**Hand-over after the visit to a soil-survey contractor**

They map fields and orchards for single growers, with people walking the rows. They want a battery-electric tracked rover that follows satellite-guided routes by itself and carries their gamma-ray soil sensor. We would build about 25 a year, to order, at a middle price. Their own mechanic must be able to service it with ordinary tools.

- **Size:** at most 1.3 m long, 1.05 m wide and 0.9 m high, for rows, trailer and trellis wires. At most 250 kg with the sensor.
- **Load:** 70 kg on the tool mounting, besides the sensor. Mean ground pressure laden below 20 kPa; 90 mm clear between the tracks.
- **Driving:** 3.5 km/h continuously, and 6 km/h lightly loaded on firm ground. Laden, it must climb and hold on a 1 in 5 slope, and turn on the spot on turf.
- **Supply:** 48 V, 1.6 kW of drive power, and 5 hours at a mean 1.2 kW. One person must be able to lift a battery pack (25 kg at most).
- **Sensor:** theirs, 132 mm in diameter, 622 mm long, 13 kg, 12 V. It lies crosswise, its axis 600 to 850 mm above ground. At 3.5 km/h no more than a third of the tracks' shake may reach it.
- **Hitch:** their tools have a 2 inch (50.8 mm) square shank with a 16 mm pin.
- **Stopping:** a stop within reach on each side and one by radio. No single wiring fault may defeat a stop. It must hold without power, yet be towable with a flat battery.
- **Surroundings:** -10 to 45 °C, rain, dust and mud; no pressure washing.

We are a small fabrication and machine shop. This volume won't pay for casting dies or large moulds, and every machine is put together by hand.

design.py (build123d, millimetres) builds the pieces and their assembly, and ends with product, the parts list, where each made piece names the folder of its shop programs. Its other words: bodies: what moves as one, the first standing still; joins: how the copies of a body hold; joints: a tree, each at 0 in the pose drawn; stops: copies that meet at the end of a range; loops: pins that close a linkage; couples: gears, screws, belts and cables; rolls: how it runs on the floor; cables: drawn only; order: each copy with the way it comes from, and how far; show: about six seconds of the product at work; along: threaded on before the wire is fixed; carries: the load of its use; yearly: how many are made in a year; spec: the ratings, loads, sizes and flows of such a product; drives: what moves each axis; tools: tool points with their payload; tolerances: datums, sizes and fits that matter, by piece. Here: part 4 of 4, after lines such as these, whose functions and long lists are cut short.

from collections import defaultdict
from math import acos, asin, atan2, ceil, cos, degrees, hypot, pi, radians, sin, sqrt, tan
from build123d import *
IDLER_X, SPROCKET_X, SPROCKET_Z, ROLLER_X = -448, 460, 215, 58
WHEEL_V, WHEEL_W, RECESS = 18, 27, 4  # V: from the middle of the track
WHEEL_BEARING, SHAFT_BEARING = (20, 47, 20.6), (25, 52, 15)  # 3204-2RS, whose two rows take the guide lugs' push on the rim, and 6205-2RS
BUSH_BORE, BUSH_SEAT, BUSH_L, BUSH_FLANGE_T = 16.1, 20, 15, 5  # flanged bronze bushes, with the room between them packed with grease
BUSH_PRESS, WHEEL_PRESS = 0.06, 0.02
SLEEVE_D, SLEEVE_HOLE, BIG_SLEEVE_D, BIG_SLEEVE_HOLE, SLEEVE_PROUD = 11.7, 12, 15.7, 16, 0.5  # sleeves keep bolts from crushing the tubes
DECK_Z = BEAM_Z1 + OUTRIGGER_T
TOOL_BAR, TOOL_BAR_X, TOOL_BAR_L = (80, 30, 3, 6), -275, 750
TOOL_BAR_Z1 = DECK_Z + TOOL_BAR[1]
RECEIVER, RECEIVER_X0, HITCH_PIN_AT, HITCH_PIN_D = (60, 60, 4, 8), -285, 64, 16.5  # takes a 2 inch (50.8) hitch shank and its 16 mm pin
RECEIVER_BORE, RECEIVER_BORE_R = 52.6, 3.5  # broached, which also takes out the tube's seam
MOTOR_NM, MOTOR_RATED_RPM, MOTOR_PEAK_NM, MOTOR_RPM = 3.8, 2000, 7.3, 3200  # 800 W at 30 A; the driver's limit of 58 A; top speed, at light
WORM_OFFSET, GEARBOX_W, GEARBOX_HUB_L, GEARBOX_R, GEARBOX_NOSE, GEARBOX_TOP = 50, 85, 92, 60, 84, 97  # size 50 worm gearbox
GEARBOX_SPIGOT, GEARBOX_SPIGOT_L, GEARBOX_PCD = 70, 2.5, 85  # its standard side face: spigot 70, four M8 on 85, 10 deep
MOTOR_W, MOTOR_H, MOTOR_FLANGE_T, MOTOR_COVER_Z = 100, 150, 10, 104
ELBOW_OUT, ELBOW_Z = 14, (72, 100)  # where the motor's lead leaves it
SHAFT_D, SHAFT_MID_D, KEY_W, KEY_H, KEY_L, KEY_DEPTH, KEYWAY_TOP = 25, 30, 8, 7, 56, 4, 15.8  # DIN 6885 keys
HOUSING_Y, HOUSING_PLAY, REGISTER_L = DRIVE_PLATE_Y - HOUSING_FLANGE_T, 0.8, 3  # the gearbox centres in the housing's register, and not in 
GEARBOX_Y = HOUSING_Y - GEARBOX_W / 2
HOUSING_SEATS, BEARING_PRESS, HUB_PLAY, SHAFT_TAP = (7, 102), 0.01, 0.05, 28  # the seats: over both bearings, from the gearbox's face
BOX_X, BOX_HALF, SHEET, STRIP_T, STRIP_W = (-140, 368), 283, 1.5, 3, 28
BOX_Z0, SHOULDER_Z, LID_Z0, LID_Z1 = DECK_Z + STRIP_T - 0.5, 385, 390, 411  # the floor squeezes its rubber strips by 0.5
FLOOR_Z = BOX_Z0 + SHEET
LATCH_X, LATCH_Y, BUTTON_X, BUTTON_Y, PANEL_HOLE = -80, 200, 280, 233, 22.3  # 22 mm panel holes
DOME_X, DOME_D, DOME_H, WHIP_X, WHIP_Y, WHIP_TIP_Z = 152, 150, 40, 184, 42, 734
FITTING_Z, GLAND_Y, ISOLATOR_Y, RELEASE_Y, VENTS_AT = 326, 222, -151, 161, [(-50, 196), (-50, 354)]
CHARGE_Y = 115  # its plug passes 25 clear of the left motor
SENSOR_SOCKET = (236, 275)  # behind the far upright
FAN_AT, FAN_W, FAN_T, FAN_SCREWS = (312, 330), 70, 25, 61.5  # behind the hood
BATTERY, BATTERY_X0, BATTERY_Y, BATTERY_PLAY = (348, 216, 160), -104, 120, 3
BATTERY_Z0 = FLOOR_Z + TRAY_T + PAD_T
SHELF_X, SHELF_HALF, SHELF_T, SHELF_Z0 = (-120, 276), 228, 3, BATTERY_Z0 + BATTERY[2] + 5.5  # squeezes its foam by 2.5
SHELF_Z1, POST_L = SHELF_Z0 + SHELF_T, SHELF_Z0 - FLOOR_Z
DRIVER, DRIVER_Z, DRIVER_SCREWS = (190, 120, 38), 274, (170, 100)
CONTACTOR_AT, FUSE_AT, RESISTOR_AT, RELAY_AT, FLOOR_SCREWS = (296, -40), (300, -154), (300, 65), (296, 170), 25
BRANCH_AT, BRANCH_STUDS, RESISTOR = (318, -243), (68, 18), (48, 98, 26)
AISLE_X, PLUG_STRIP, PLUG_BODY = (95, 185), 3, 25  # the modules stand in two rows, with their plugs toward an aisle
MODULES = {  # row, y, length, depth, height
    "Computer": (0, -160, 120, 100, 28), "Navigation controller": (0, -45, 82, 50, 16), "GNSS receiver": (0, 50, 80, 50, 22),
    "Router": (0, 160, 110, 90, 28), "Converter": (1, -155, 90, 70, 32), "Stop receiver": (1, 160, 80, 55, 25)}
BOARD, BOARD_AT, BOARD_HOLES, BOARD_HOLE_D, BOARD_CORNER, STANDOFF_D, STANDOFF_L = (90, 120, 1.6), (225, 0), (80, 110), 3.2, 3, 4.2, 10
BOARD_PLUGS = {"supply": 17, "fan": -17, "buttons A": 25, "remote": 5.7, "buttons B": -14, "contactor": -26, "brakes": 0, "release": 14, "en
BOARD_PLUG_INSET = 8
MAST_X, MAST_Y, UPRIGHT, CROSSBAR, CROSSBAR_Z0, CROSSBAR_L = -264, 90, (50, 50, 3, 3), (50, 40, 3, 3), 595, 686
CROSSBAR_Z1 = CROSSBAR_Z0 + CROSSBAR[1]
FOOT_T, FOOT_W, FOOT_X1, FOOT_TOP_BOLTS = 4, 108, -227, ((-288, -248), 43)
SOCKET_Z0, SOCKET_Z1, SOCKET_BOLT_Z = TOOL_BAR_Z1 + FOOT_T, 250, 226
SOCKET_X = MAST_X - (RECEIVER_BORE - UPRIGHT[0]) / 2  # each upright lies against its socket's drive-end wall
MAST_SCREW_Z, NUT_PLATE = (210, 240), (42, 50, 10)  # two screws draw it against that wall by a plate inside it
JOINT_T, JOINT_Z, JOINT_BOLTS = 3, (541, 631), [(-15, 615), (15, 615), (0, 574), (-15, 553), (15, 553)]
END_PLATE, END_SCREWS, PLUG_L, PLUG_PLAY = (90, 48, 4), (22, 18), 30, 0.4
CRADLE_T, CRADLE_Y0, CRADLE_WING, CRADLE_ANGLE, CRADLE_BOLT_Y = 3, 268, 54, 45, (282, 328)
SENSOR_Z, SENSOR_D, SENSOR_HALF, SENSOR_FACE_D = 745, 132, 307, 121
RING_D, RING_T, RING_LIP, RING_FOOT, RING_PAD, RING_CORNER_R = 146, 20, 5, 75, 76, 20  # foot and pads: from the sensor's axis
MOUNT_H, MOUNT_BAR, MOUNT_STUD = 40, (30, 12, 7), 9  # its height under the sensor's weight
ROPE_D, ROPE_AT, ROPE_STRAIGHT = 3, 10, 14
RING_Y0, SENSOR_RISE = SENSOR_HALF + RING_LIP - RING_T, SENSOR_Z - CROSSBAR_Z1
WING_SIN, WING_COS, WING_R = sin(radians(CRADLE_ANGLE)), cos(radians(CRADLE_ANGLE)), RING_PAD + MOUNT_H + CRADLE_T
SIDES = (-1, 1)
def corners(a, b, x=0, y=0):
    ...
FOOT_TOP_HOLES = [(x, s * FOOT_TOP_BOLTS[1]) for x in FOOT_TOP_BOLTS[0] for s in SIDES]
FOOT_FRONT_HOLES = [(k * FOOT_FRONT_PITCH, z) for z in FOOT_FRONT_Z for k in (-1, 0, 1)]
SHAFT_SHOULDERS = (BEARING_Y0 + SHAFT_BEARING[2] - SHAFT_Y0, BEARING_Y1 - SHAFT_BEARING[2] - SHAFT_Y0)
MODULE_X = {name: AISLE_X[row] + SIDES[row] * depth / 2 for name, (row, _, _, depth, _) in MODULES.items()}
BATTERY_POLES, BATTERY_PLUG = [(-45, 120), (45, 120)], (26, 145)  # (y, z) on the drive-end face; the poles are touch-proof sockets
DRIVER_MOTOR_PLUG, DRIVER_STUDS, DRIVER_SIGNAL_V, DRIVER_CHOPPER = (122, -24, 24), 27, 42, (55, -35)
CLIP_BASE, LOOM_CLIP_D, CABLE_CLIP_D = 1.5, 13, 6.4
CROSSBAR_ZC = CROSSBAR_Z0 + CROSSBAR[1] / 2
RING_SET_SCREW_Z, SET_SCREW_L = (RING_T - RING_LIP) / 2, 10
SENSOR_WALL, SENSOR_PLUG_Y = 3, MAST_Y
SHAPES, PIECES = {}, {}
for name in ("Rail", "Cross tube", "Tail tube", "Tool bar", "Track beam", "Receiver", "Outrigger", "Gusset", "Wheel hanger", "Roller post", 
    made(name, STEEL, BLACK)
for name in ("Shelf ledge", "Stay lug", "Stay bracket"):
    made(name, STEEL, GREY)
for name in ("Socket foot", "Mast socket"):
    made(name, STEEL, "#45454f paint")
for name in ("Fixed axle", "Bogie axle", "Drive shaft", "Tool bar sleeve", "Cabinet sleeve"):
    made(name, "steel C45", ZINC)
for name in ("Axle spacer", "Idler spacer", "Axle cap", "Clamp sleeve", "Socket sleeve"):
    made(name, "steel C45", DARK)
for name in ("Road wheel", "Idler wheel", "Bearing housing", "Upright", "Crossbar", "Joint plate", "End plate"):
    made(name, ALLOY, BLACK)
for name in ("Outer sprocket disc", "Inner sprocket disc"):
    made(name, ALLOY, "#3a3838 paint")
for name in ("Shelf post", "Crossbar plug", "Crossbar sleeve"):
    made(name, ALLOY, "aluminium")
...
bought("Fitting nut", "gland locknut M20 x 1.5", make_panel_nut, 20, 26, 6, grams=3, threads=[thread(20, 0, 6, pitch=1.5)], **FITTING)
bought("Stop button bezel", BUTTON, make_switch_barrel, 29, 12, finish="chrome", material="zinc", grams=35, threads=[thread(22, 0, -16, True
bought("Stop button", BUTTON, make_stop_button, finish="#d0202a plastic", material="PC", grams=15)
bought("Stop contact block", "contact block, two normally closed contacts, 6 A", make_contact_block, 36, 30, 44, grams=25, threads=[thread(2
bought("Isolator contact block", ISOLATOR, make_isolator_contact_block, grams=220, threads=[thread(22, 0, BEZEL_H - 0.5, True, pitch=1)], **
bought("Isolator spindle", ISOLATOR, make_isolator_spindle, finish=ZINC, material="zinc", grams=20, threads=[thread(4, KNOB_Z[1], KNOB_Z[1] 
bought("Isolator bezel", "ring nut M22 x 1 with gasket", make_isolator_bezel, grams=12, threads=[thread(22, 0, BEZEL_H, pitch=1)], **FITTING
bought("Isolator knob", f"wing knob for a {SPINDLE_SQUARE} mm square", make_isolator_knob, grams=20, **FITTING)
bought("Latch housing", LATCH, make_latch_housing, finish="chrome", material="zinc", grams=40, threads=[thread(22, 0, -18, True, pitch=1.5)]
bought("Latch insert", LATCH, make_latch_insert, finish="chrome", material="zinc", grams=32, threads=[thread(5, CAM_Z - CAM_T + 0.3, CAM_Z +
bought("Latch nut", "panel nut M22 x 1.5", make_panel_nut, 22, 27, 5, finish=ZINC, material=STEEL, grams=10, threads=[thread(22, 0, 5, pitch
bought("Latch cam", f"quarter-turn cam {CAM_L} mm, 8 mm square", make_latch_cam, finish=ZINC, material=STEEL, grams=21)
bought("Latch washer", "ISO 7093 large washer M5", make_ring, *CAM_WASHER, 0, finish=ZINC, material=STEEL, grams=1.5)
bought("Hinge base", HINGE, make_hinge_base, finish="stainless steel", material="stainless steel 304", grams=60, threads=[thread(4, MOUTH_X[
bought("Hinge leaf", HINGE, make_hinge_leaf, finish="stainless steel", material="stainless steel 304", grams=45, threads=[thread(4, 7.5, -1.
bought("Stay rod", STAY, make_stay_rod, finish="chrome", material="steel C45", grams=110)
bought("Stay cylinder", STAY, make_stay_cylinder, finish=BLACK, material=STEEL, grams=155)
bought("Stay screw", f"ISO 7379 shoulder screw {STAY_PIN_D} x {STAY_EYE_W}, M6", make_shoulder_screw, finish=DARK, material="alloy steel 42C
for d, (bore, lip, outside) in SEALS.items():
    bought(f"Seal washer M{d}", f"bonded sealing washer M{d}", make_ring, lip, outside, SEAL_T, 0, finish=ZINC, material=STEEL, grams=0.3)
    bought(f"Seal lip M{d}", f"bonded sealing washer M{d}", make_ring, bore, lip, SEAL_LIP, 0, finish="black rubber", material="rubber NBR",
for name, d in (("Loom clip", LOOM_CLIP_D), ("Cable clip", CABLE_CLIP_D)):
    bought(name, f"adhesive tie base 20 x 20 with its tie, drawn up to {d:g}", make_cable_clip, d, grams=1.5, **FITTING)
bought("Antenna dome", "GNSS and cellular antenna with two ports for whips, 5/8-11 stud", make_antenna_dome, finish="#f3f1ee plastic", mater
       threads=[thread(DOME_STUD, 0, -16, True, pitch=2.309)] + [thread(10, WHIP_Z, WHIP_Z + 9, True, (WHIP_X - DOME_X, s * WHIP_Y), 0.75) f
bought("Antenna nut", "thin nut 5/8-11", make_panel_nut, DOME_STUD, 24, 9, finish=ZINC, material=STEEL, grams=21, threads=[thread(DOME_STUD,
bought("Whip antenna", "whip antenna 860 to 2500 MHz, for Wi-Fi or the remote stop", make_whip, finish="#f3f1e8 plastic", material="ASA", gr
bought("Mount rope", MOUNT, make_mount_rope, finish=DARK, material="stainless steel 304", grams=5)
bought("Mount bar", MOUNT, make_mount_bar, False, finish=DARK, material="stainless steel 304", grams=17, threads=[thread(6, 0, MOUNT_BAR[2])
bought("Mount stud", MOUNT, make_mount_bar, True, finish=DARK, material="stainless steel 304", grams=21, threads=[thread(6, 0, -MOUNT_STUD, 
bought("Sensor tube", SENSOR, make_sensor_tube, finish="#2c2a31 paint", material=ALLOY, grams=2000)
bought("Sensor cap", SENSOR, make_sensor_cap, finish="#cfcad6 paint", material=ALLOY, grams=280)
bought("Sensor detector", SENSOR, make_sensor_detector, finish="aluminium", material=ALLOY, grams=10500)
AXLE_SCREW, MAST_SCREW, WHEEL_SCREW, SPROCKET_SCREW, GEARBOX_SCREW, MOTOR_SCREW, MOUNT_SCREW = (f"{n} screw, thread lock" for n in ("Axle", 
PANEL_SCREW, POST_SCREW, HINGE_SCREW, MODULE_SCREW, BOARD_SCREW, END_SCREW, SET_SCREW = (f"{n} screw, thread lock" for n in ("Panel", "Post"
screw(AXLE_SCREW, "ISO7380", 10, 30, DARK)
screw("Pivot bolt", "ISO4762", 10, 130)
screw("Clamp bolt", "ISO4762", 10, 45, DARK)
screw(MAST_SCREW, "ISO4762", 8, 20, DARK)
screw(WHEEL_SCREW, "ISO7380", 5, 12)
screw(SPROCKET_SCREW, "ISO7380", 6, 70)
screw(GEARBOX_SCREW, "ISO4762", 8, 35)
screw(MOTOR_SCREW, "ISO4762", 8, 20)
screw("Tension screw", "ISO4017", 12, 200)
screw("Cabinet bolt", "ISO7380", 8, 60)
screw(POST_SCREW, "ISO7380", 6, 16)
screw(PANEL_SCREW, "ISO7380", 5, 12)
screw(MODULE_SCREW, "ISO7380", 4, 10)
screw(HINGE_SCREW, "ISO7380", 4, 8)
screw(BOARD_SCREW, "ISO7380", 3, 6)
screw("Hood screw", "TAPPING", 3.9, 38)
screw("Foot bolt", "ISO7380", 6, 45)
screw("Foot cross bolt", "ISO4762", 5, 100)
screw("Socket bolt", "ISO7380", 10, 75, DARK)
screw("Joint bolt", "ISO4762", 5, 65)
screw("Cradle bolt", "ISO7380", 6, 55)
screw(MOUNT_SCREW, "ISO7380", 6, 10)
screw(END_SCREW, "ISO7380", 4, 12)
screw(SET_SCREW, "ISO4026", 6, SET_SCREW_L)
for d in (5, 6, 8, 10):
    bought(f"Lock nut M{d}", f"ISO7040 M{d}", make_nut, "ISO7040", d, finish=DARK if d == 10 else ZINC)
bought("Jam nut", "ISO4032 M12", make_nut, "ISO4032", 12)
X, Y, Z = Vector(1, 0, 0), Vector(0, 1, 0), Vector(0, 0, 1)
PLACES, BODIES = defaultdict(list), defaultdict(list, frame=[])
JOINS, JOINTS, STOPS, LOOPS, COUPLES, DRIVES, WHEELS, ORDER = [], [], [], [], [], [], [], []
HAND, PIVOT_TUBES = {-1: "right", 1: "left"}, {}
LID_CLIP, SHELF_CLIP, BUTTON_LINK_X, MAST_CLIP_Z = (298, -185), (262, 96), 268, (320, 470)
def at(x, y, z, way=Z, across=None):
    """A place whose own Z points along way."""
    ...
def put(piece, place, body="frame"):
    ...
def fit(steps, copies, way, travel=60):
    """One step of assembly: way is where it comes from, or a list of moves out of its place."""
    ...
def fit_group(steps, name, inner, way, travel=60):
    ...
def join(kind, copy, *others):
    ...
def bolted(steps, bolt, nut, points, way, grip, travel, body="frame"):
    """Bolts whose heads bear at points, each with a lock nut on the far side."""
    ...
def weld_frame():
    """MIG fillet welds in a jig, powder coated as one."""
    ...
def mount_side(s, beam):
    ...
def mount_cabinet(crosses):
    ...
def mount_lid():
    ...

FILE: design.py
def mount_mast():
    front, half = TOOL_BAR_X - TOOL_BAR[0] / 2 - FOOT_T, UPRIGHT[0] / 2
    for s in SIDES:
        y, steps = s * MAST_Y, []
        join("weld", fit(steps, put("Socket foot", Pos(0, y, 0)), Z), fit(steps, put("Mast socket", at(SOCKET_X, y, SOCKET_Z0)), Z))
        fit_group(ORDER, HAND[s] + " socket", steps, Z)
        fit(ORDER, [put("Tool bar sleeve", at(x, y + v, DECK_Z - SLEEVE_PROUD)) for x, v in FOOT_TOP_HOLES], -Z, 40)
        bolted(ORDER, "Foot bolt", "Lock nut M6", [(x, y + v, SOCKET_Z0) for x, v in FOOT_TOP_HOLES], Z, FOOT_T + TOOL_BAR[1] + SLEEVE_PROUD, 70)
        bolted(ORDER, "Foot cross bolt", "Lock nut M5", [(front, y + v, z) for v, z in FOOT_FRONT_HOLES], -X, FOOT_T + TOOL_BAR[0], 110)
    steps = []
    fit(steps, put("Crossbar", at(MAST_X, 0, CROSSBAR_ZC)), Z)
    for s in SIDES:
        end = at(MAST_X, s * CROSSBAR_L / 2, CROSSBAR_ZC, Y * s, X * -s)
        fit(steps, put("Crossbar plug", end), Y * s)
        fit(steps, put("Cradle", at(MAST_X, s * CRADLE_Y0, CROSSBAR_Z1, Z, X * s)), Z)
        fit(steps, put("Crossbar sleeve", at(MAST_X, s * CRADLE_BOLT_Y[0], CROSSBAR_Z0 - SLEEVE_PROUD)), -Z, 50)
        for v, proud in zip(CRADLE_BOLT_Y, (SLEEVE_PROUD, 0)):
            bolted(steps, "Cradle bolt", "Lock nut M6", [(MAST_X, s * v, CROSSBAR_Z1 + CRADLE_T)], Z, CRADLE_T + CROSSBAR[1] + proud, 70)
        fit(steps, put("End plate", end), Y * s)
        fit(steps, [put(END_SCREW, end * Pos(*p, END_PLATE[2])) for p in corners(*END_SCREWS)], Y * s, 20)
    for s in SIDES:
        y = s * MAST_Y
        upright = fit(steps, put("Upright", at(MAST_X, y, SOCKET_Z0)), -Z)
        join("glue", upright, fit(steps, put("Nut plate", at(MAST_X + half - UPRIGHT[2], y, sum(MAST_SCREW_Z) / 2, -X)), [-X * 2, -Z * 70]))
        if y == SENSOR_PLUG_Y:
            join("glue", upright, *fit(steps, [put("Cable clip", at(MAST_X + half, y, z, X, Z)) for z in MAST_CLIP_Z], X))
        for way in (X, -X):
            fit(steps, put("Joint plate", at(MAST_X + way.X * half, y, CROSSBAR_Z0, way)), way)
        bolted(steps, "Joint bolt", "Lock nut M5", [(MAST_X - half - JOINT_T, y + v, z) for v, z in JOINT_BOLTS], -X, UPRIGHT[0] + 2 * JOINT_T, 80)
    fit_group(ORDER, "mast", steps, Z, 80)
    for s in SIDES:
        fit(ORDER, put("Socket sleeve", at(MAST_X, s * MAST_Y - RECEIVER_BORE / 2, SOCKET_BOLT_Z, Y)), Y, 65)
        bolted(ORDER, "Socket bolt", "Lock nut M10", [(MAST_X, s * (MAST_Y + RECEIVER[0] / 2) + SLEEVE_PROUD * (s > 0), SOCKET_BOLT_Z)], Y * s, RECEIVER[0] + SLEEVE_PROUD, 90)
        fit(ORDER, [put(MAST_SCREW, at(SOCKET_X + RECEIVER[0] / 2, s * MAST_Y, z, X)) for z in MAST_SCREW_Z], X, 40)
    steps, middle = [], at(MAST_X, 0, SENSOR_Z, Y)
    fit(steps, [put("Sensor tube", middle), put("Sensor detector", middle), *[put("Sensor cap", at(MAST_X, s * SENSOR_HALF, SENSOR_Z, Y * s)) for s in SIDES]], Z)
    aims = [(s, Vector(-i * WING_SIN, 0, WING_COS)) for s in SIDES for i in SIDES]
    feet = [(at(*(Vector(MAST_X, s * (RING_Y0 + RING_T / 2), SENSOR_Z) - aim * (RING_PAD + MOUNT_H)), aim, Y), aim) for s, aim in aims]
    for s in SIDES:
        fit(steps, put("Sensor ring", at(MAST_X, s * RING_Y0, SENSOR_Z, Y * s, X * -s)), Y * s, 30)
        fit(steps, put(SET_SCREW, at(MAST_X, s * (RING_Y0 + RING_SET_SCREW_Z), SENSOR_Z - SENSOR_D / 2 - SET_SCREW_L, -Z)), -Z, 20)
    for foot, aim in feet:
        bars = [put("Mount bar", foot), put("Mount stud", foot * Pos(0, 0, MOUNT_H) * Rot(180, 0, 0))]
        ropes = [put("Mount rope", foot * Pos(i * ROPE_AT, 0, MOUNT_H / 2)) for i in SIDES]
        fit(steps, bars + ropes, -aim, 25)
        for rope in ropes:
            join("crimp", rope, *bars)
    fit_group(ORDER, "sensor", steps, Z)
    for foot, aim in feet:
        fit(ORDER, put(MOUNT_SCREW, foot * Pos(0, 0, -CRADLE_T) * Rot(180, 0, 0)), -aim, 25)


track_beams, cross_tubes = weld_frame()
for side in SIDES:
    mount_side(side, track_beams[side])
mount_cabinet(cross_tubes)
mount_lid()
mount_mast()


# ================================================================ wiring
def cable(d, finish, *runs):
    """Each run is a body and the corners of the cable's way on it; the cable hangs free from one run to the next."""
    through, radius = [], 3.1 * d
    for body, *points in runs:
        points = [Vector(p) for p in points]
        ways = [(b - a).normalized() for a, b in zip(points, points[1:])]
        stations = [(points[0], ways[0])]
        for p, a, b in zip(points[1:], ways, ways[1:]):
            lead = radius * tan(radians(a.get_angle(b)) / 2)
            stations += [(p - a * lead, a), (p + b * lead, b)]
        stations.append((points[-1], ways[-1]))
        through += [[body, tuple(p), tuple(way)] for k, (p, way) in enumerate(stations) if k in (0, len(stations) - 1) or (p - stations[k - 1][0]).length > 0.5 < (p - points[-1]).length]
    return {"d": d, "finish": finish + " rubber", "through": through}


def wire(d, finish, *points):
    return cable(d, finish, ("frame", *points))


def socket(module, along, side=1):
    """A plug on a module's strip, and the end of the plug's body."""
    row, y, _, depth, _ = MODULES[module]
    return [Vector(MODULE_X[module] - side * SIDES[row] * (depth / 2 + PLUG_STRIP + out), y + along, LOOM_Z) for out in (0, PLUG_BODY)]


def to_lane(module, along, x):
    """From a module's plug out to a lane of the aisle."""
    plug = socket(module, along)[0]
    return [plug, Vector(x, plug.Y, plug.Z)]


def board_plug(name, way):
    inset = Vector(way.X * (BOARD[0] / 2 - BOARD_PLUG_INSET), way.Y * (BOARD[1] / 2 - BOARD_PLUG_INSET))
    return Vector(*BOARD_AT, BOARD_Z + 2.5) + inset + Vector(abs(way.Y), abs(way.X)) * BOARD_PLUGS[name]


def from_board(name, way, out):
    return [board_plug(name, way), board_plug(name, way) + way * out]


def battery_end(s, y, z, out):
    return Vector(BATTERY_X0 + BATTERY[0] + out, s * BATTERY_Y + y, BATTERY_Z0 + z)


def link(first, second, x, d=4):
    return wire(d, "grey", *to_lane(*first, x), *to_lane(*second, x)[::-1])


PLUS, MID_RIGHT, MID_LEFT, MINUS = (battery_end(s, *pole, 12) for s in SIDES for pole in BATTERY_POLES)
FUSE_IN, FUSE_OUT = (Vector(*FUSE_AT, FLOOR_Z + 38) + Y * 34 * s for s in SIDES)
CONTACTOR_IN, CONTACTOR_OUT, RELAY_IN, RELAY_OUT = (Vector(*p, FLOOR_Z + 68) + Y * 13 * s for p in (CONTACTOR_AT, RELAY_AT) for s in SIDES)
COIL, RELAY_COIL = (Vector(*p, FLOOR_Z + 43) + Y * 30 for p in (CONTACTOR_AT, RELAY_AT))
WALL_X = BOX_X[1] - SHEET
DRIVER_PLUS, DRIVER_MINUS, DRIVER_SIGNAL, CHOPPER = (Vector(WALL_X - DRIVER[2] - 6, y, DRIVER_Z + z) for y, z in ((-DRIVER_STUDS, 0), (DRIVER_STUDS, 0), (0, DRIVER_SIGNAL_V), DRIVER_CHOPPER))
ISOLATOR_IN, ISOLATOR_OUT = Vector(WALL_X - 30, ISOLATOR_Y + 11, FITTING_Z - 25), Vector(WALL_X - 50, ISOLATOR_Y + 11, FITTING_Z + 10)
CHARGE_IN, RELEASE_IN = (Vector(BOX_X[1] - 16, y, FITTING_Z) for y in (CHARGE_Y, RELEASE_Y))
RESISTOR_END = Vector(RESISTOR_AT[0], RESISTOR_AT[1] + RESISTOR[1] / 2, FLOOR_Z + RESISTOR[2] / 2)
SENSOR_PLUG, SENSOR_IN = Vector(MAST_X + SENSOR_D / 2 + 14, SENSOR_PLUG_Y, SENSOR_Z), Vector(BOX_X[0], *SENSOR_SOCKET)
LOOM_Z, OVER_Z, LID_LOOM_Z, STUD_END = SHELF_Z1 + 8.5, SHELF_Z1 + 28, LID_Z1 - 8, Vector(DOME_X, 0, LID_Z1 - 16)
CONVERTER_FUSE_OUT, CHARGE_FUSE_IN, CONVERTER_FUSE_IN, CHARGE_FUSE_OUT = (Vector(*stud, FLOOR_Z + 36) for stud in corners(*BRANCH_STUDS, *BRANCH_AT))
MAST_CABLE_X, BUTTON_LINK_Z = MAST_X + UPRIGHT[0] / 2 + CLIP_BASE + CABLE_CLIP_D / 2, LID_Z1 - SHEET - CLIP_BASE - LOOM_CLIP_D / 2
BOARD_Z, SIDE_LANE_Y = SHELF_Z0 + STANDOFF_L + BOARD[2], SENSOR_SOCKET[0] + 26
SERIAL = Vector(BOARD_AT[0] - BOARD[0] / 2 + 5, BOARD_PLUGS["serial"], BOARD_Z)


def motor_cable(s):
    reach, v, out = DRIVER_MOTOR_PLUG
    plug, gland = Vector(WALL_X - out, s * reach, DRIVER_Z + v), Vector(BOX_X[1], s * GLAND_Y, FITTING_Z)
    elbow = Vector(SPROCKET_X + WORM_OFFSET - MOTOR_W / 2 - ELBOW_OUT, s * GEARBOX_Y, SPROCKET_Z + GEARBOX_TOP + ELBOW_Z[0])
    return wire(12, "black", plug, plug + Y * s * 48, (gland.X - 50, gland.Y, plug.Z), gland - X * 50, gland + X * 74, elbow - Z * 8, elbow)


def lid_cable(d, finish, u, v, above, below):
    """u, v: its place in the loom, which hangs in a loop between the clip under the lid and the clip on the shelf."""
    lift = CLIP_BASE + LOOM_CLIP_D / 2
    upper, lower = Vector(*LID_CLIP, LID_Z1 - SHEET - lift) + Vector(0, u, v), Vector(*SHELF_CLIP, SHELF_Z1 + lift) + Vector(0, u, v)
    return cable(d, finish, ("lid", *above, upper - X * 18, upper + X * 20, upper + Vector(20, 20, -14)), ("frame", lower + X * 14, lower - X * 18, *below))


def antenna_cable(u, v, module, along, x):
    stud = STUD_END + Vector(v, u)
    return lid_cable(3, "black", u, v, [stud, stud - Z * 16, (200, u - 60, LID_LOOM_Z + v)], [(x, SHELF_CLIP[1] + u, LOOM_Z + v), *to_lane(module, along, x)[::-1]])


def button_cables(channel, v):
    """One channel: from the left button to the right one, and on to the stop board."""
    across = [(BUTTON_LINK_X + v, s * y, z) for s in SIDES for y, z in ((BUTTON_Y - 15, LID_Z1 - 22), (150, LID_Z1 - 22), (110, BUTTON_LINK_Z))[::-s]]
    return [cable(4, "yellow", ("lid", *across)), lid_cable(4, "yellow", -3.4, v, [(BUTTON_X + v, 15 - BUTTON_Y, LID_Z1 - 18 + v)], from_board(f"buttons {channel}", Y, 22)[::-1])]


# Rails
#   48 V (42 to 58.8), 40 A, 120 A for seconds: two battery modules in series, 7.8 kWh, each fused > 80 A fuse > isolator > contactor > motor driver; 16 mm2.
#         What the battery can't take in braking, the driver's chopper sends to the braking resistor, from 62 V on; 2.5 mm2.
#         The charge socket (30 A, 6 mm2) joins after the main fuse through the charge relay and a 40 A fuse. The charger's own 12 V pilot pulls that relay,
#         so the socket is dead without it. The converter (2.5 mm2) joins after the isolator through a 10 A fuse.
#   12 V, 10 A: converter > computer, router, navigation controller and stop board; the board feeds the stop receiver, the computer the soil sensor.
#   Stop channel A, 12 V, 2 A: stop board > a contact of the stop receiver > a contact of each button > contactor coil and both brakes.
#   Stop channel B, 12 V, 70 mA, in cables of its own: stop board > their second contacts > the coil of the board's brake relay and, behind a resistor, the driver's torque-off input.
#         The relay's contacts make the return wires of both brakes. The resistor lets the release pilot hold the torque-off input low and leave the relay on.
#         The board stops the drives, until it is reset, if the channels disagree, the contactor's or the brake relay's mirror contact stays open, or a plug is in the charge or release socket.
#   12 V from outside, 1.9 A, to tow a dead rover: the lead's hold-to-release button > release socket > 3 A fuse > the stop board's own 12 V, ahead of every stop contact,
#         so that each button and the remote stop still close the brakes. The plug bridges the pilot, which holds contactor and torque off through two diodes.
#   5 V, 0.2 A: navigation controller > GNSS receiver. The stop board makes its own 5 V.
# Drivers and inputs
#   each motor (30 A, 58 A peak), its encoder and its brake: one channel of the motor driver, by its own lead through a split gland;
#   brakes: stop board J5, with feeds and returns > the driver's brake terminals; torque-off: J12; contactor and mirror contact: J4; stop buttons: J2 and J9; remote stop: J3;
#   charge plug: J10; release socket: J11; fan: J8; heartbeat: J6; the board's plugs are coded;
#   motor driver and both battery protection boards: CAN from the navigation controller; soil sensor: USB to the computer;
#   antennas, by coaxial cables: the dome to the GNSS receiver and the router, one whip to the router, the other to the stop receiver.
#   The cables to the lid hang in a loop along its hinge.
CABLES = [
    wire(8, "red", PLUS, (FUSE_IN.X - 10, PLUS.Y, PLUS.Z), FUSE_IN + Z * 30, FUSE_IN),
    wire(8, "red", FUSE_OUT, FUSE_OUT + Z * 25, ISOLATOR_IN - Z * 25, ISOLATOR_IN),
    wire(8, "red", ISOLATOR_OUT, ISOLATOR_OUT - X * 26, CONTACTOR_IN + Z * 100 - X * 3, CONTACTOR_IN),
    wire(8, "red", CONTACTOR_OUT, (CONTACTOR_OUT.X, DRIVER_PLUS.Y, DRIVER_PLUS.Z), DRIVER_PLUS),
    wire(8, "black", DRIVER_MINUS, DRIVER_MINUS - X * 28, MINUS + X * 38, MINUS),
    wire(8, "black", MID_RIGHT, MID_RIGHT + X * 26, MID_LEFT + X * 26, MID_LEFT),
    *[wire(3, "white", RESISTOR_END + X * 3 * s, RESISTOR_END + Vector(3 * s, 12), RESISTOR_END + Vector(3 * s, 12, 45), CHOPPER + Vector(-20, 4 * s), CHOPPER + Y * 4 * s) for s in SIDES],
    wire(5, "red", FUSE_OUT - X * 7 - Z * 6, FUSE_OUT - X * 26 - Z * 6, (FUSE_OUT.X - 22, -190, 240), CHARGE_FUSE_IN + Z * 37, CHARGE_FUSE_IN),
    wire(5, "red", CHARGE_FUSE_OUT, CHARGE_FUSE_OUT + Z * 20, (352, -160, 228), (312, -125, 255), (312, 100, 255), RELAY_IN + Z * 24, RELAY_IN),
    wire(5, "red", RELAY_OUT, RELAY_OUT + Z * 35, CHARGE_IN - Y * 4 - X * 38, CHARGE_IN - Y * 4),
    wire(5, "black", CHARGE_IN + Y * 4, CHARGE_IN + Y * 4 - X * 30, MINUS + X * 30 + Z * 6, MINUS + Z * 6),
    wire(3, "grey", CHARGE_IN - Z * 6, CHARGE_IN - Z * 6 - X * 20, (328, 190, 280), RELAY_COIL + Vector(0, 13, 30), RELAY_COIL + Y * 13, RELAY_COIL),
    wire(3, "grey", *from_board("pilot", X, 40), CHARGE_IN + Z * 6 - X * 30, CHARGE_IN + Z * 6),
    wire(4, "grey", *from_board("release", X, 45), (312, 130, 352), RELEASE_IN - X * 28, RELEASE_IN),
    *[motor_cable(s) for s in SIDES],
    wire(5, "red", ISOLATOR_OUT - Y * 20, ISOLATOR_OUT - Y * 20 - X * 18, (298, CONVERTER_FUSE_IN.Y, 300), CONVERTER_FUSE_IN + Z * 57, CONVERTER_FUSE_IN),
    wire(3, "red", CONVERTER_FUSE_OUT, (CONVERTER_FUSE_OUT.X, CONVERTER_FUSE_OUT.Y, LOOM_Z - 15), (292, -200, LOOM_Z), *socket("Converter", -20, -1)[::-1]),
    wire(3, "black", DRIVER_MINUS + Z * 6, DRIVER_MINUS + Z * 6 - X * 16, (306, 27, 345), (306, -100, 345), (296, -145, LOOM_Z), socket("Converter", 10, -1)[0]),
    wire(4, "grey", *to_lane("Converter", 32, 156), (156, -88, LOOM_Z), *from_board("supply", -Y, 36)[::-1]),
    link(("Converter", -30), ("Computer", -48), 144, d=2.5),
    link(("Converter", -14), ("Navigation controller", -26), 144, d=3),
    link(("Converter", 2), ("Router", 40), 148, d=3),
    link(("Computer", 10), ("Router", 20), 127),
    link(("Computer", 40), ("Navigation controller", -14), 123),
    link(("Navigation controller", 26), ("GNSS receiver", -20), 123),
    wire(3, "grey", *socket("Navigation controller", 12), (160, SERIAL.Y, OVER_Z), (SERIAL.X, SERIAL.Y, OVER_Z), SERIAL),
    wire(3, "grey", *socket("Navigation controller", 0), (165, -76, 366), (290, -76, 366), DRIVER_SIGNAL - Y * 16 - X * 26, DRIVER_SIGNAL - Y * 16),
    *[wire(3, "grey", battery_end(s, *BATTERY_PLUG, 10), battery_end(s, *BATTERY_PLUG, 33), DRIVER_SIGNAL + Y * 4 * s - X * 35, DRIVER_SIGNAL + Y * 4 * s) for s in SIDES],
    *[wire(d, "grey", *from_board(name, X, 38), DRIVER_SIGNAL + Y * y - X * 20, DRIVER_SIGNAL + Y * y) for name, d, y in (("brakes", 4, 12), ("enable", 3, 20))],
    wire(4, "grey", *from_board("contactor", X, 28), (292, 6, 320), COIL + Y * 16 + Z * 30, COIL + Y * 16, COIL),
    wire(3, "grey", *from_board("fan", -Y, 18), (286, -70, 372), (286, 190, 362), (FAN_AT[0] - 33, 215, FAN_AT[1]), (FAN_AT[0] - 33, BOX_HALF - SHEET - FAN_T, FAN_AT[1])),
    wire(4, "yellow", *from_board("remote", Y, 56), (156, 108, LOOM_Z), *to_lane("Stop receiver", -24, 156)[::-1]),
    *button_cables("A", -2.1),
    *button_cables("B", 2.1),
    antenna_cable(0, -1.6, "GNSS receiver", 22, 131),
    antenna_cable(0, 1.6, "Router", -38, 135),
    antenna_cable(3.2, -1.6, "Router", -24, 139),
    antenna_cable(3.2, 1.6, "Stop receiver", 0, 143),
    wire(6, "black", SENSOR_PLUG, SENSOR_PLUG + X * 20, SENSOR_PLUG + X * 20 - Z * 45, (MAST_X + 42, MAST_Y, 640), (MAST_X + 42, MAST_Y, 540), (MAST_CABLE_X, MAST_Y, 500), (MAST_CABLE_X, MAST_Y, SENSOR_IN.Z),
         SENSOR_IN - X * 70, SENSOR_IN - X * 32),
    wire(4, "grey", SENSOR_IN + X * 16, SENSOR_IN + X * 40, (0, SIDE_LANE_Y, SENSOR_IN.Z + 15), (60, SIDE_LANE_Y, LOOM_Z), (131, SIDE_LANE_Y, LOOM_Z), (131, 215, LOOM_Z + 6), (131, -130, LOOM_Z + 6), *to_lane("Computer", -20, 131)[::-1]),
]

def copies(piece):
    function, *sizes = SHAPES[piece]
    shape = function(*sizes)
    return [place * shape for place in PLACES[piece]]


if __name__ == "__main__":
    assembly = Compound(children=[
        *copies("Rail"),  # Rail
        *copies("Cross tube"),  # Cross tube
        *copies("Tool bar"),  # Tool bar
        *copies("Receiver"),  # Receiver
        *copies("Drive plate"),  # Drive plate
        *copies("Tail tube"),  # Tail tube
        *copies("Outrigger"),  # Outrigger
        *copies("Gusset"),  # Gusset
        *copies("Track beam"),  # Track beam
        *copies("Pivot tube"),  # Pivot tube
        *copies("Wheel hanger"),  # Wheel hanger
        *copies("Roller post"),  # Roller post
        *copies("Tension lug"),  # Tension lug
        *copies("Rail plug"),  # Rail plug
        *copies("Tool bar plug"),  # Tool bar plug
        *copies("Beam plug"),  # Beam plug
        *copies("Track"),  # Track
        *copies("Tension screw"),  # Tension screw
        *copies("Thrust washer"),  # Thrust washer
        *copies("Jam nut"),  # Jam nut
        *copies("Slider shim"),  # Slider shim
        *copies("Idler slider"),  # Idler slider
        *copies("Clamp sleeve"),  # Clamp sleeve
        *copies("Clamp bolt"),  # Clamp bolt
        *copies("Lock nut M10"),  # Lock nut M10
        *copies("Fixed axle"),  # Fixed axle
        *copies("Idler spacer"),  # Idler spacer
        *copies("Idler wheel"),  # Idler wheel
        *copies("Idler tyre"),  # Idler tyre
        *copies("Wheel bearing outer ring"),  # Wheel bearing outer ring
        *copies("Wheel bearing inner ring"),  # Wheel bearing inner ring
        *copies("Bearing retainer"),  # Bearing retainer
        *copies("Wheel screw, thread lock"),  # Wheel screw, thread lock
        *copies("Axle cap"),  # Axle cap
        *copies("Axle screw, thread lock"),  # Axle screw, thread lock
        *copies("Axle spacer"),  # Axle spacer
        *copies("Road wheel"),  # Road wheel
        *copies("Road tyre"),  # Road tyre
        *copies("Bump pad"),  # Bump pad
        *copies("Pivot bush"),  # Pivot bush
        *copies("Pivot seal"),  # Pivot seal
        *copies("Pivot sleeve"),  # Pivot sleeve
        *copies("Bogie axle"),  # Bogie axle
        *copies("Bogie plate"),  # Bogie plate
        *copies("Pivot washer"),  # Pivot washer
        *copies("Pivot bolt"),  # Pivot bolt
        *copies("Drive shaft"),  # Drive shaft
        *copies("Shaft bearing outer ring"),  # Shaft bearing outer ring
        *copies("Shaft bearing inner ring"),  # Shaft bearing inner ring
        *copies("Bearing housing"),  # Bearing housing
        *copies("Circlip"),  # Circlip
        *copies("Shaft seal"),  # Shaft seal
        *copies("Shaft spacer"),  # Shaft spacer
        *copies("Key"),  # Key
        *copies("Worm wheel"),  # Worm wheel
        *copies("Worm"),  # Worm
        *copies("Gearbox case"),  # Gearbox case
        *copies("Worm foot bearing"),  # Worm foot bearing
        *copies("Worm input bearing"),  # Worm input bearing
        *copies("Worm lip seal"),  # Worm lip seal
        *copies("Gearbox output bearing"),  # Gearbox output bearing
        *copies("Gearbox lip seal"),  # Gearbox lip seal
        *copies("Gearbox cap"),  # Gearbox cap
        *copies("Gearbox washer"),  # Gearbox washer
        *copies("Gearbox screw, thread lock"),  # Gearbox screw, thread lock
        *copies("Inner sprocket disc"),  # Inner sprocket disc
        *copies("Sprocket"),  # Sprocket
        *copies("Outer sprocket disc"),  # Outer sprocket disc
        *copies("Sprocket screw, thread lock"),  # Sprocket screw, thread lock
        *copies("Shaft cap"),  # Shaft cap
        *copies("Motor stator"),  # Motor stator
        *copies("Motor rotor"),  # Motor rotor
        *copies("Motor case"),  # Motor case
        *copies("Motor cover"),  # Motor cover
        *copies("Motor brake"),  # Motor brake
        *copies("Motor encoder"),  # Motor encoder
        *copies("Motor bearing"),  # Motor bearing
        *copies("Motor screw, thread lock"),  # Motor screw, thread lock
        *copies("Cabinet strip"),  # Cabinet strip
        *copies("Cabinet sleeve"),  # Cabinet sleeve
        *copies("Cabinet body"),  # Cabinet body
        *copies("Tool wall"),  # Tool wall
        *copies("Drive wall"),  # Drive wall
        *copies("Shelf ledge"),  # Shelf ledge
        *copies("Stay lug"),  # Stay lug
        *copies("Cable gland"),  # Cable gland
        *copies("Gland nut"),  # Gland nut
        *copies("Vent plug"),  # Vent plug
        *copies("Fitting nut"),  # Fitting nut
        *copies("Charge socket"),  # Charge socket
        *copies("Release socket"),  # Release socket
        *copies("Sensor socket"),  # Sensor socket
        *copies("Isolator bezel"),  # Isolator bezel
        *copies("Isolator knob"),  # Isolator knob
        *copies("Isolator contact block"),  # Isolator contact block
        *copies("Isolator spindle"),  # Isolator spindle
        *copies("Motor driver"),  # Motor driver
        *copies("Seal washer M5"),  # Seal washer M5
        *copies("Seal lip M5"),  # Seal lip M5
        *copies("Panel screw, thread lock"),  # Panel screw, thread lock
        *copies("Branch fuses"),  # Branch fuses
        *copies("Contactor"),  # Contactor
        *copies("Main fuse"),  # Main fuse
        *copies("Braking resistor"),  # Braking resistor
        *copies("Charge relay"),  # Charge relay
        *copies("Vent hood"),  # Vent hood
        *copies("Filter mat"),  # Filter mat
        *copies("Outlet hood"),  # Outlet hood
        *copies("Outlet filter mat"),  # Outlet filter mat
        *copies("Fan"),  # Fan
        *copies("Hood screw"),  # Hood screw
        *copies("Battery tray"),  # Battery tray
        *copies("Shelf post"),  # Shelf post
        *copies("Seal washer M6"),  # Seal washer M6
        *copies("Seal lip M6"),  # Seal lip M6
        *copies("Post screw, thread lock"),  # Post screw, thread lock
        *copies("Hinge base"),  # Hinge base
        *copies("Hinge leaf"),  # Hinge leaf
        *copies("Hinge screw, thread lock"),  # Hinge screw, thread lock
        *copies("Cabinet bolt"),  # Cabinet bolt
        *copies("Lock nut M8"),  # Lock nut M8
        *copies("Battery pad"),  # Battery pad
        *copies("Battery module"),  # Battery module
        *copies("Battery strap"),  # Battery strap
        *copies("Electronics shelf"),  # Electronics shelf
        *copies("Standoff"),  # Standoff
        *copies("Stop board"),  # Stop board
        *copies("Board screw, thread lock"),  # Board screw, thread lock
        *copies("Computer"),  # Computer
        *copies("Module screw, thread lock"),  # Module screw, thread lock
        *copies("Navigation controller"),  # Navigation controller
        *copies("GNSS receiver"),  # GNSS receiver
        *copies("Router"),  # Router
        *copies("Converter"),  # Converter
        *copies("Stop receiver"),  # Stop receiver
        *copies("Shelf foam"),  # Shelf foam
        *copies("Loom clip"),  # Loom clip
        *copies("Lid"),  # Lid
        *copies("Stay bracket"),  # Stay bracket
        *copies("Lid gasket"),  # Lid gasket
        *copies("Stop button bezel"),  # Stop button bezel
        *copies("Stop button"),  # Stop button
        *copies("Stop contact block"),  # Stop contact block
        *copies("Latch housing"),  # Latch housing
        *copies("Latch insert"),  # Latch insert
        *copies("Latch nut"),  # Latch nut
        *copies("Latch cam"),  # Latch cam
        *copies("Latch washer"),  # Latch washer
        *copies("Antenna dome"),  # Antenna dome
        *copies("Antenna nut"),  # Antenna nut
        *copies("Whip antenna"),  # Whip antenna
        *copies("Stay cylinder"),  # Stay cylinder
        *copies("Stay rod"),  # Stay rod
        *copies("Stay screw"),  # Stay screw
        *copies("Lock nut M6"),  # Lock nut M6
        *copies("Socket foot"),  # Socket foot
        *copies("Mast socket"),  # Mast socket
        *copies("Tool bar sleeve"),  # Tool bar sleeve
        *copies("Foot bolt"),  # Foot bolt
        *copies("Foot cross bolt"),  # Foot cross bolt
        *copies("Crossbar"),  # Crossbar
        *copies("Crossbar plug"),  # Crossbar plug
        *copies("Cradle"),  # Cradle
        *copies("Crossbar sleeve"),  # Crossbar sleeve
        *copies("Cradle bolt"),  # Cradle bolt
        *copies("End plate"),  # End plate
        *copies("End screw, thread lock"),  # End screw, thread lock
        *copies("Upright"),  # Upright
        *copies("Nut plate"),  # Nut plate
        *copies("Joint plate"),  # Joint plate
        *copies("Joint bolt"),  # Joint bolt
        *copies("Lock nut M5"),  # Lock nut M5
        *copies("Cable clip"),  # Cable clip
        *copies("Socket sleeve"),  # Socket sleeve
        *copies("Socket bolt"),  # Socket bolt
        *copies("Mast screw, thread lock"),  # Mast screw, thread lock
        *copies("Sensor tube"),  # Sensor tube
        *copies("Sensor detector"),  # Sensor detector
        *copies("Sensor cap"),  # Sensor cap
        *copies("Sensor ring"),  # Sensor ring
        *copies("Ring set screw, thread lock"),  # Ring set screw, thread lock
        *copies("Mount bar"),  # Mount bar
        *copies("Mount stud"),  # Mount stud
        *copies("Mount rope"),  # Mount rope
        *copies("Mount screw, thread lock"),  # Mount screw, thread lock
    ])

product = {
    "name": "Tracked autonomous agricultural rover with soil sensor",
    "yearly": 25,
    "pieces": PIECES,
    "bodies": BODIES,
    "joins": JOINS,
    "joints": JOINTS,
    "stops": STOPS,
    "loops": LOOPS,
    "couples": COUPLES,
    "drives": DRIVES,
    "cables": CABLES,
    "order": ORDER,
    "tolerances": {  # on the sizes as drawn, these give N7 in the wheels, K7 in the housing and k6 on the shaft
        **{wheel: {"features": [{"at": ((WHEEL_BEARING[1] - WHEEL_PRESS) / 2, 0, WHEEL_W / 2), "size": "JS7"}]} for wheel in ("Road wheel", "Idler wheel")},
        "Bearing housing": {"features": [{"at": ((SHAFT_BEARING[1] - BEARING_PRESS) / 2, 0, z - s * SHAFT_BEARING[2] / 2), "size": "JS7"} for s, z in zip(SIDES, HOUSING_SEATS)] + [{"at": (GEARBOX_SPIGOT / 2, 0, REGISTER_L / 2), "size": "H7"}]},
        "Drive shaft": {"features": [{"at": ((SHAFT_D + BEARING_PRESS) / 2, 0, z + s * SHAFT_BEARING[2] / 2), "size": "js6"} for s, z in zip(SIDES, SHAFT_SHOULDERS)]},
        "Pivot bush": {"features": [{"at": ((BUSH_SEAT + BUSH_PRESS) / 2, 0, -BUSH_L / 2), "size": "js7"}]}},
    "tools": [{"on": "Tool bar-1", "at": (TOOL_BAR_X, 0, TOOL_BAR_Z1), "payload_kg": 70}],
    "carries": [{"on": ["Tool bar-1"], "newtons": 700}],
    "rolls": {"along": tuple(X), "wheels": [[name, tyre] for name, tyre, _ in WHEELS if "outer idler" in name], "driven_by": "right outer idler"},
    "show": [{"move": {"left track": left, "right track": right}, "seconds": seconds, "steady": True}
             for left, right, seconds in ((-540, -540, 2.5), (-900, -630, 1.5), (-270, 0, 2))],
    "spec": {"size": [1143, 914, None], "grams": 230000,
             "volts": 48, "watts": 1600, "run_hours": 5, "use": "vehicle, outdoor", "rpm": MOTOR_RPM, "celsius": [-10, 45]},
}
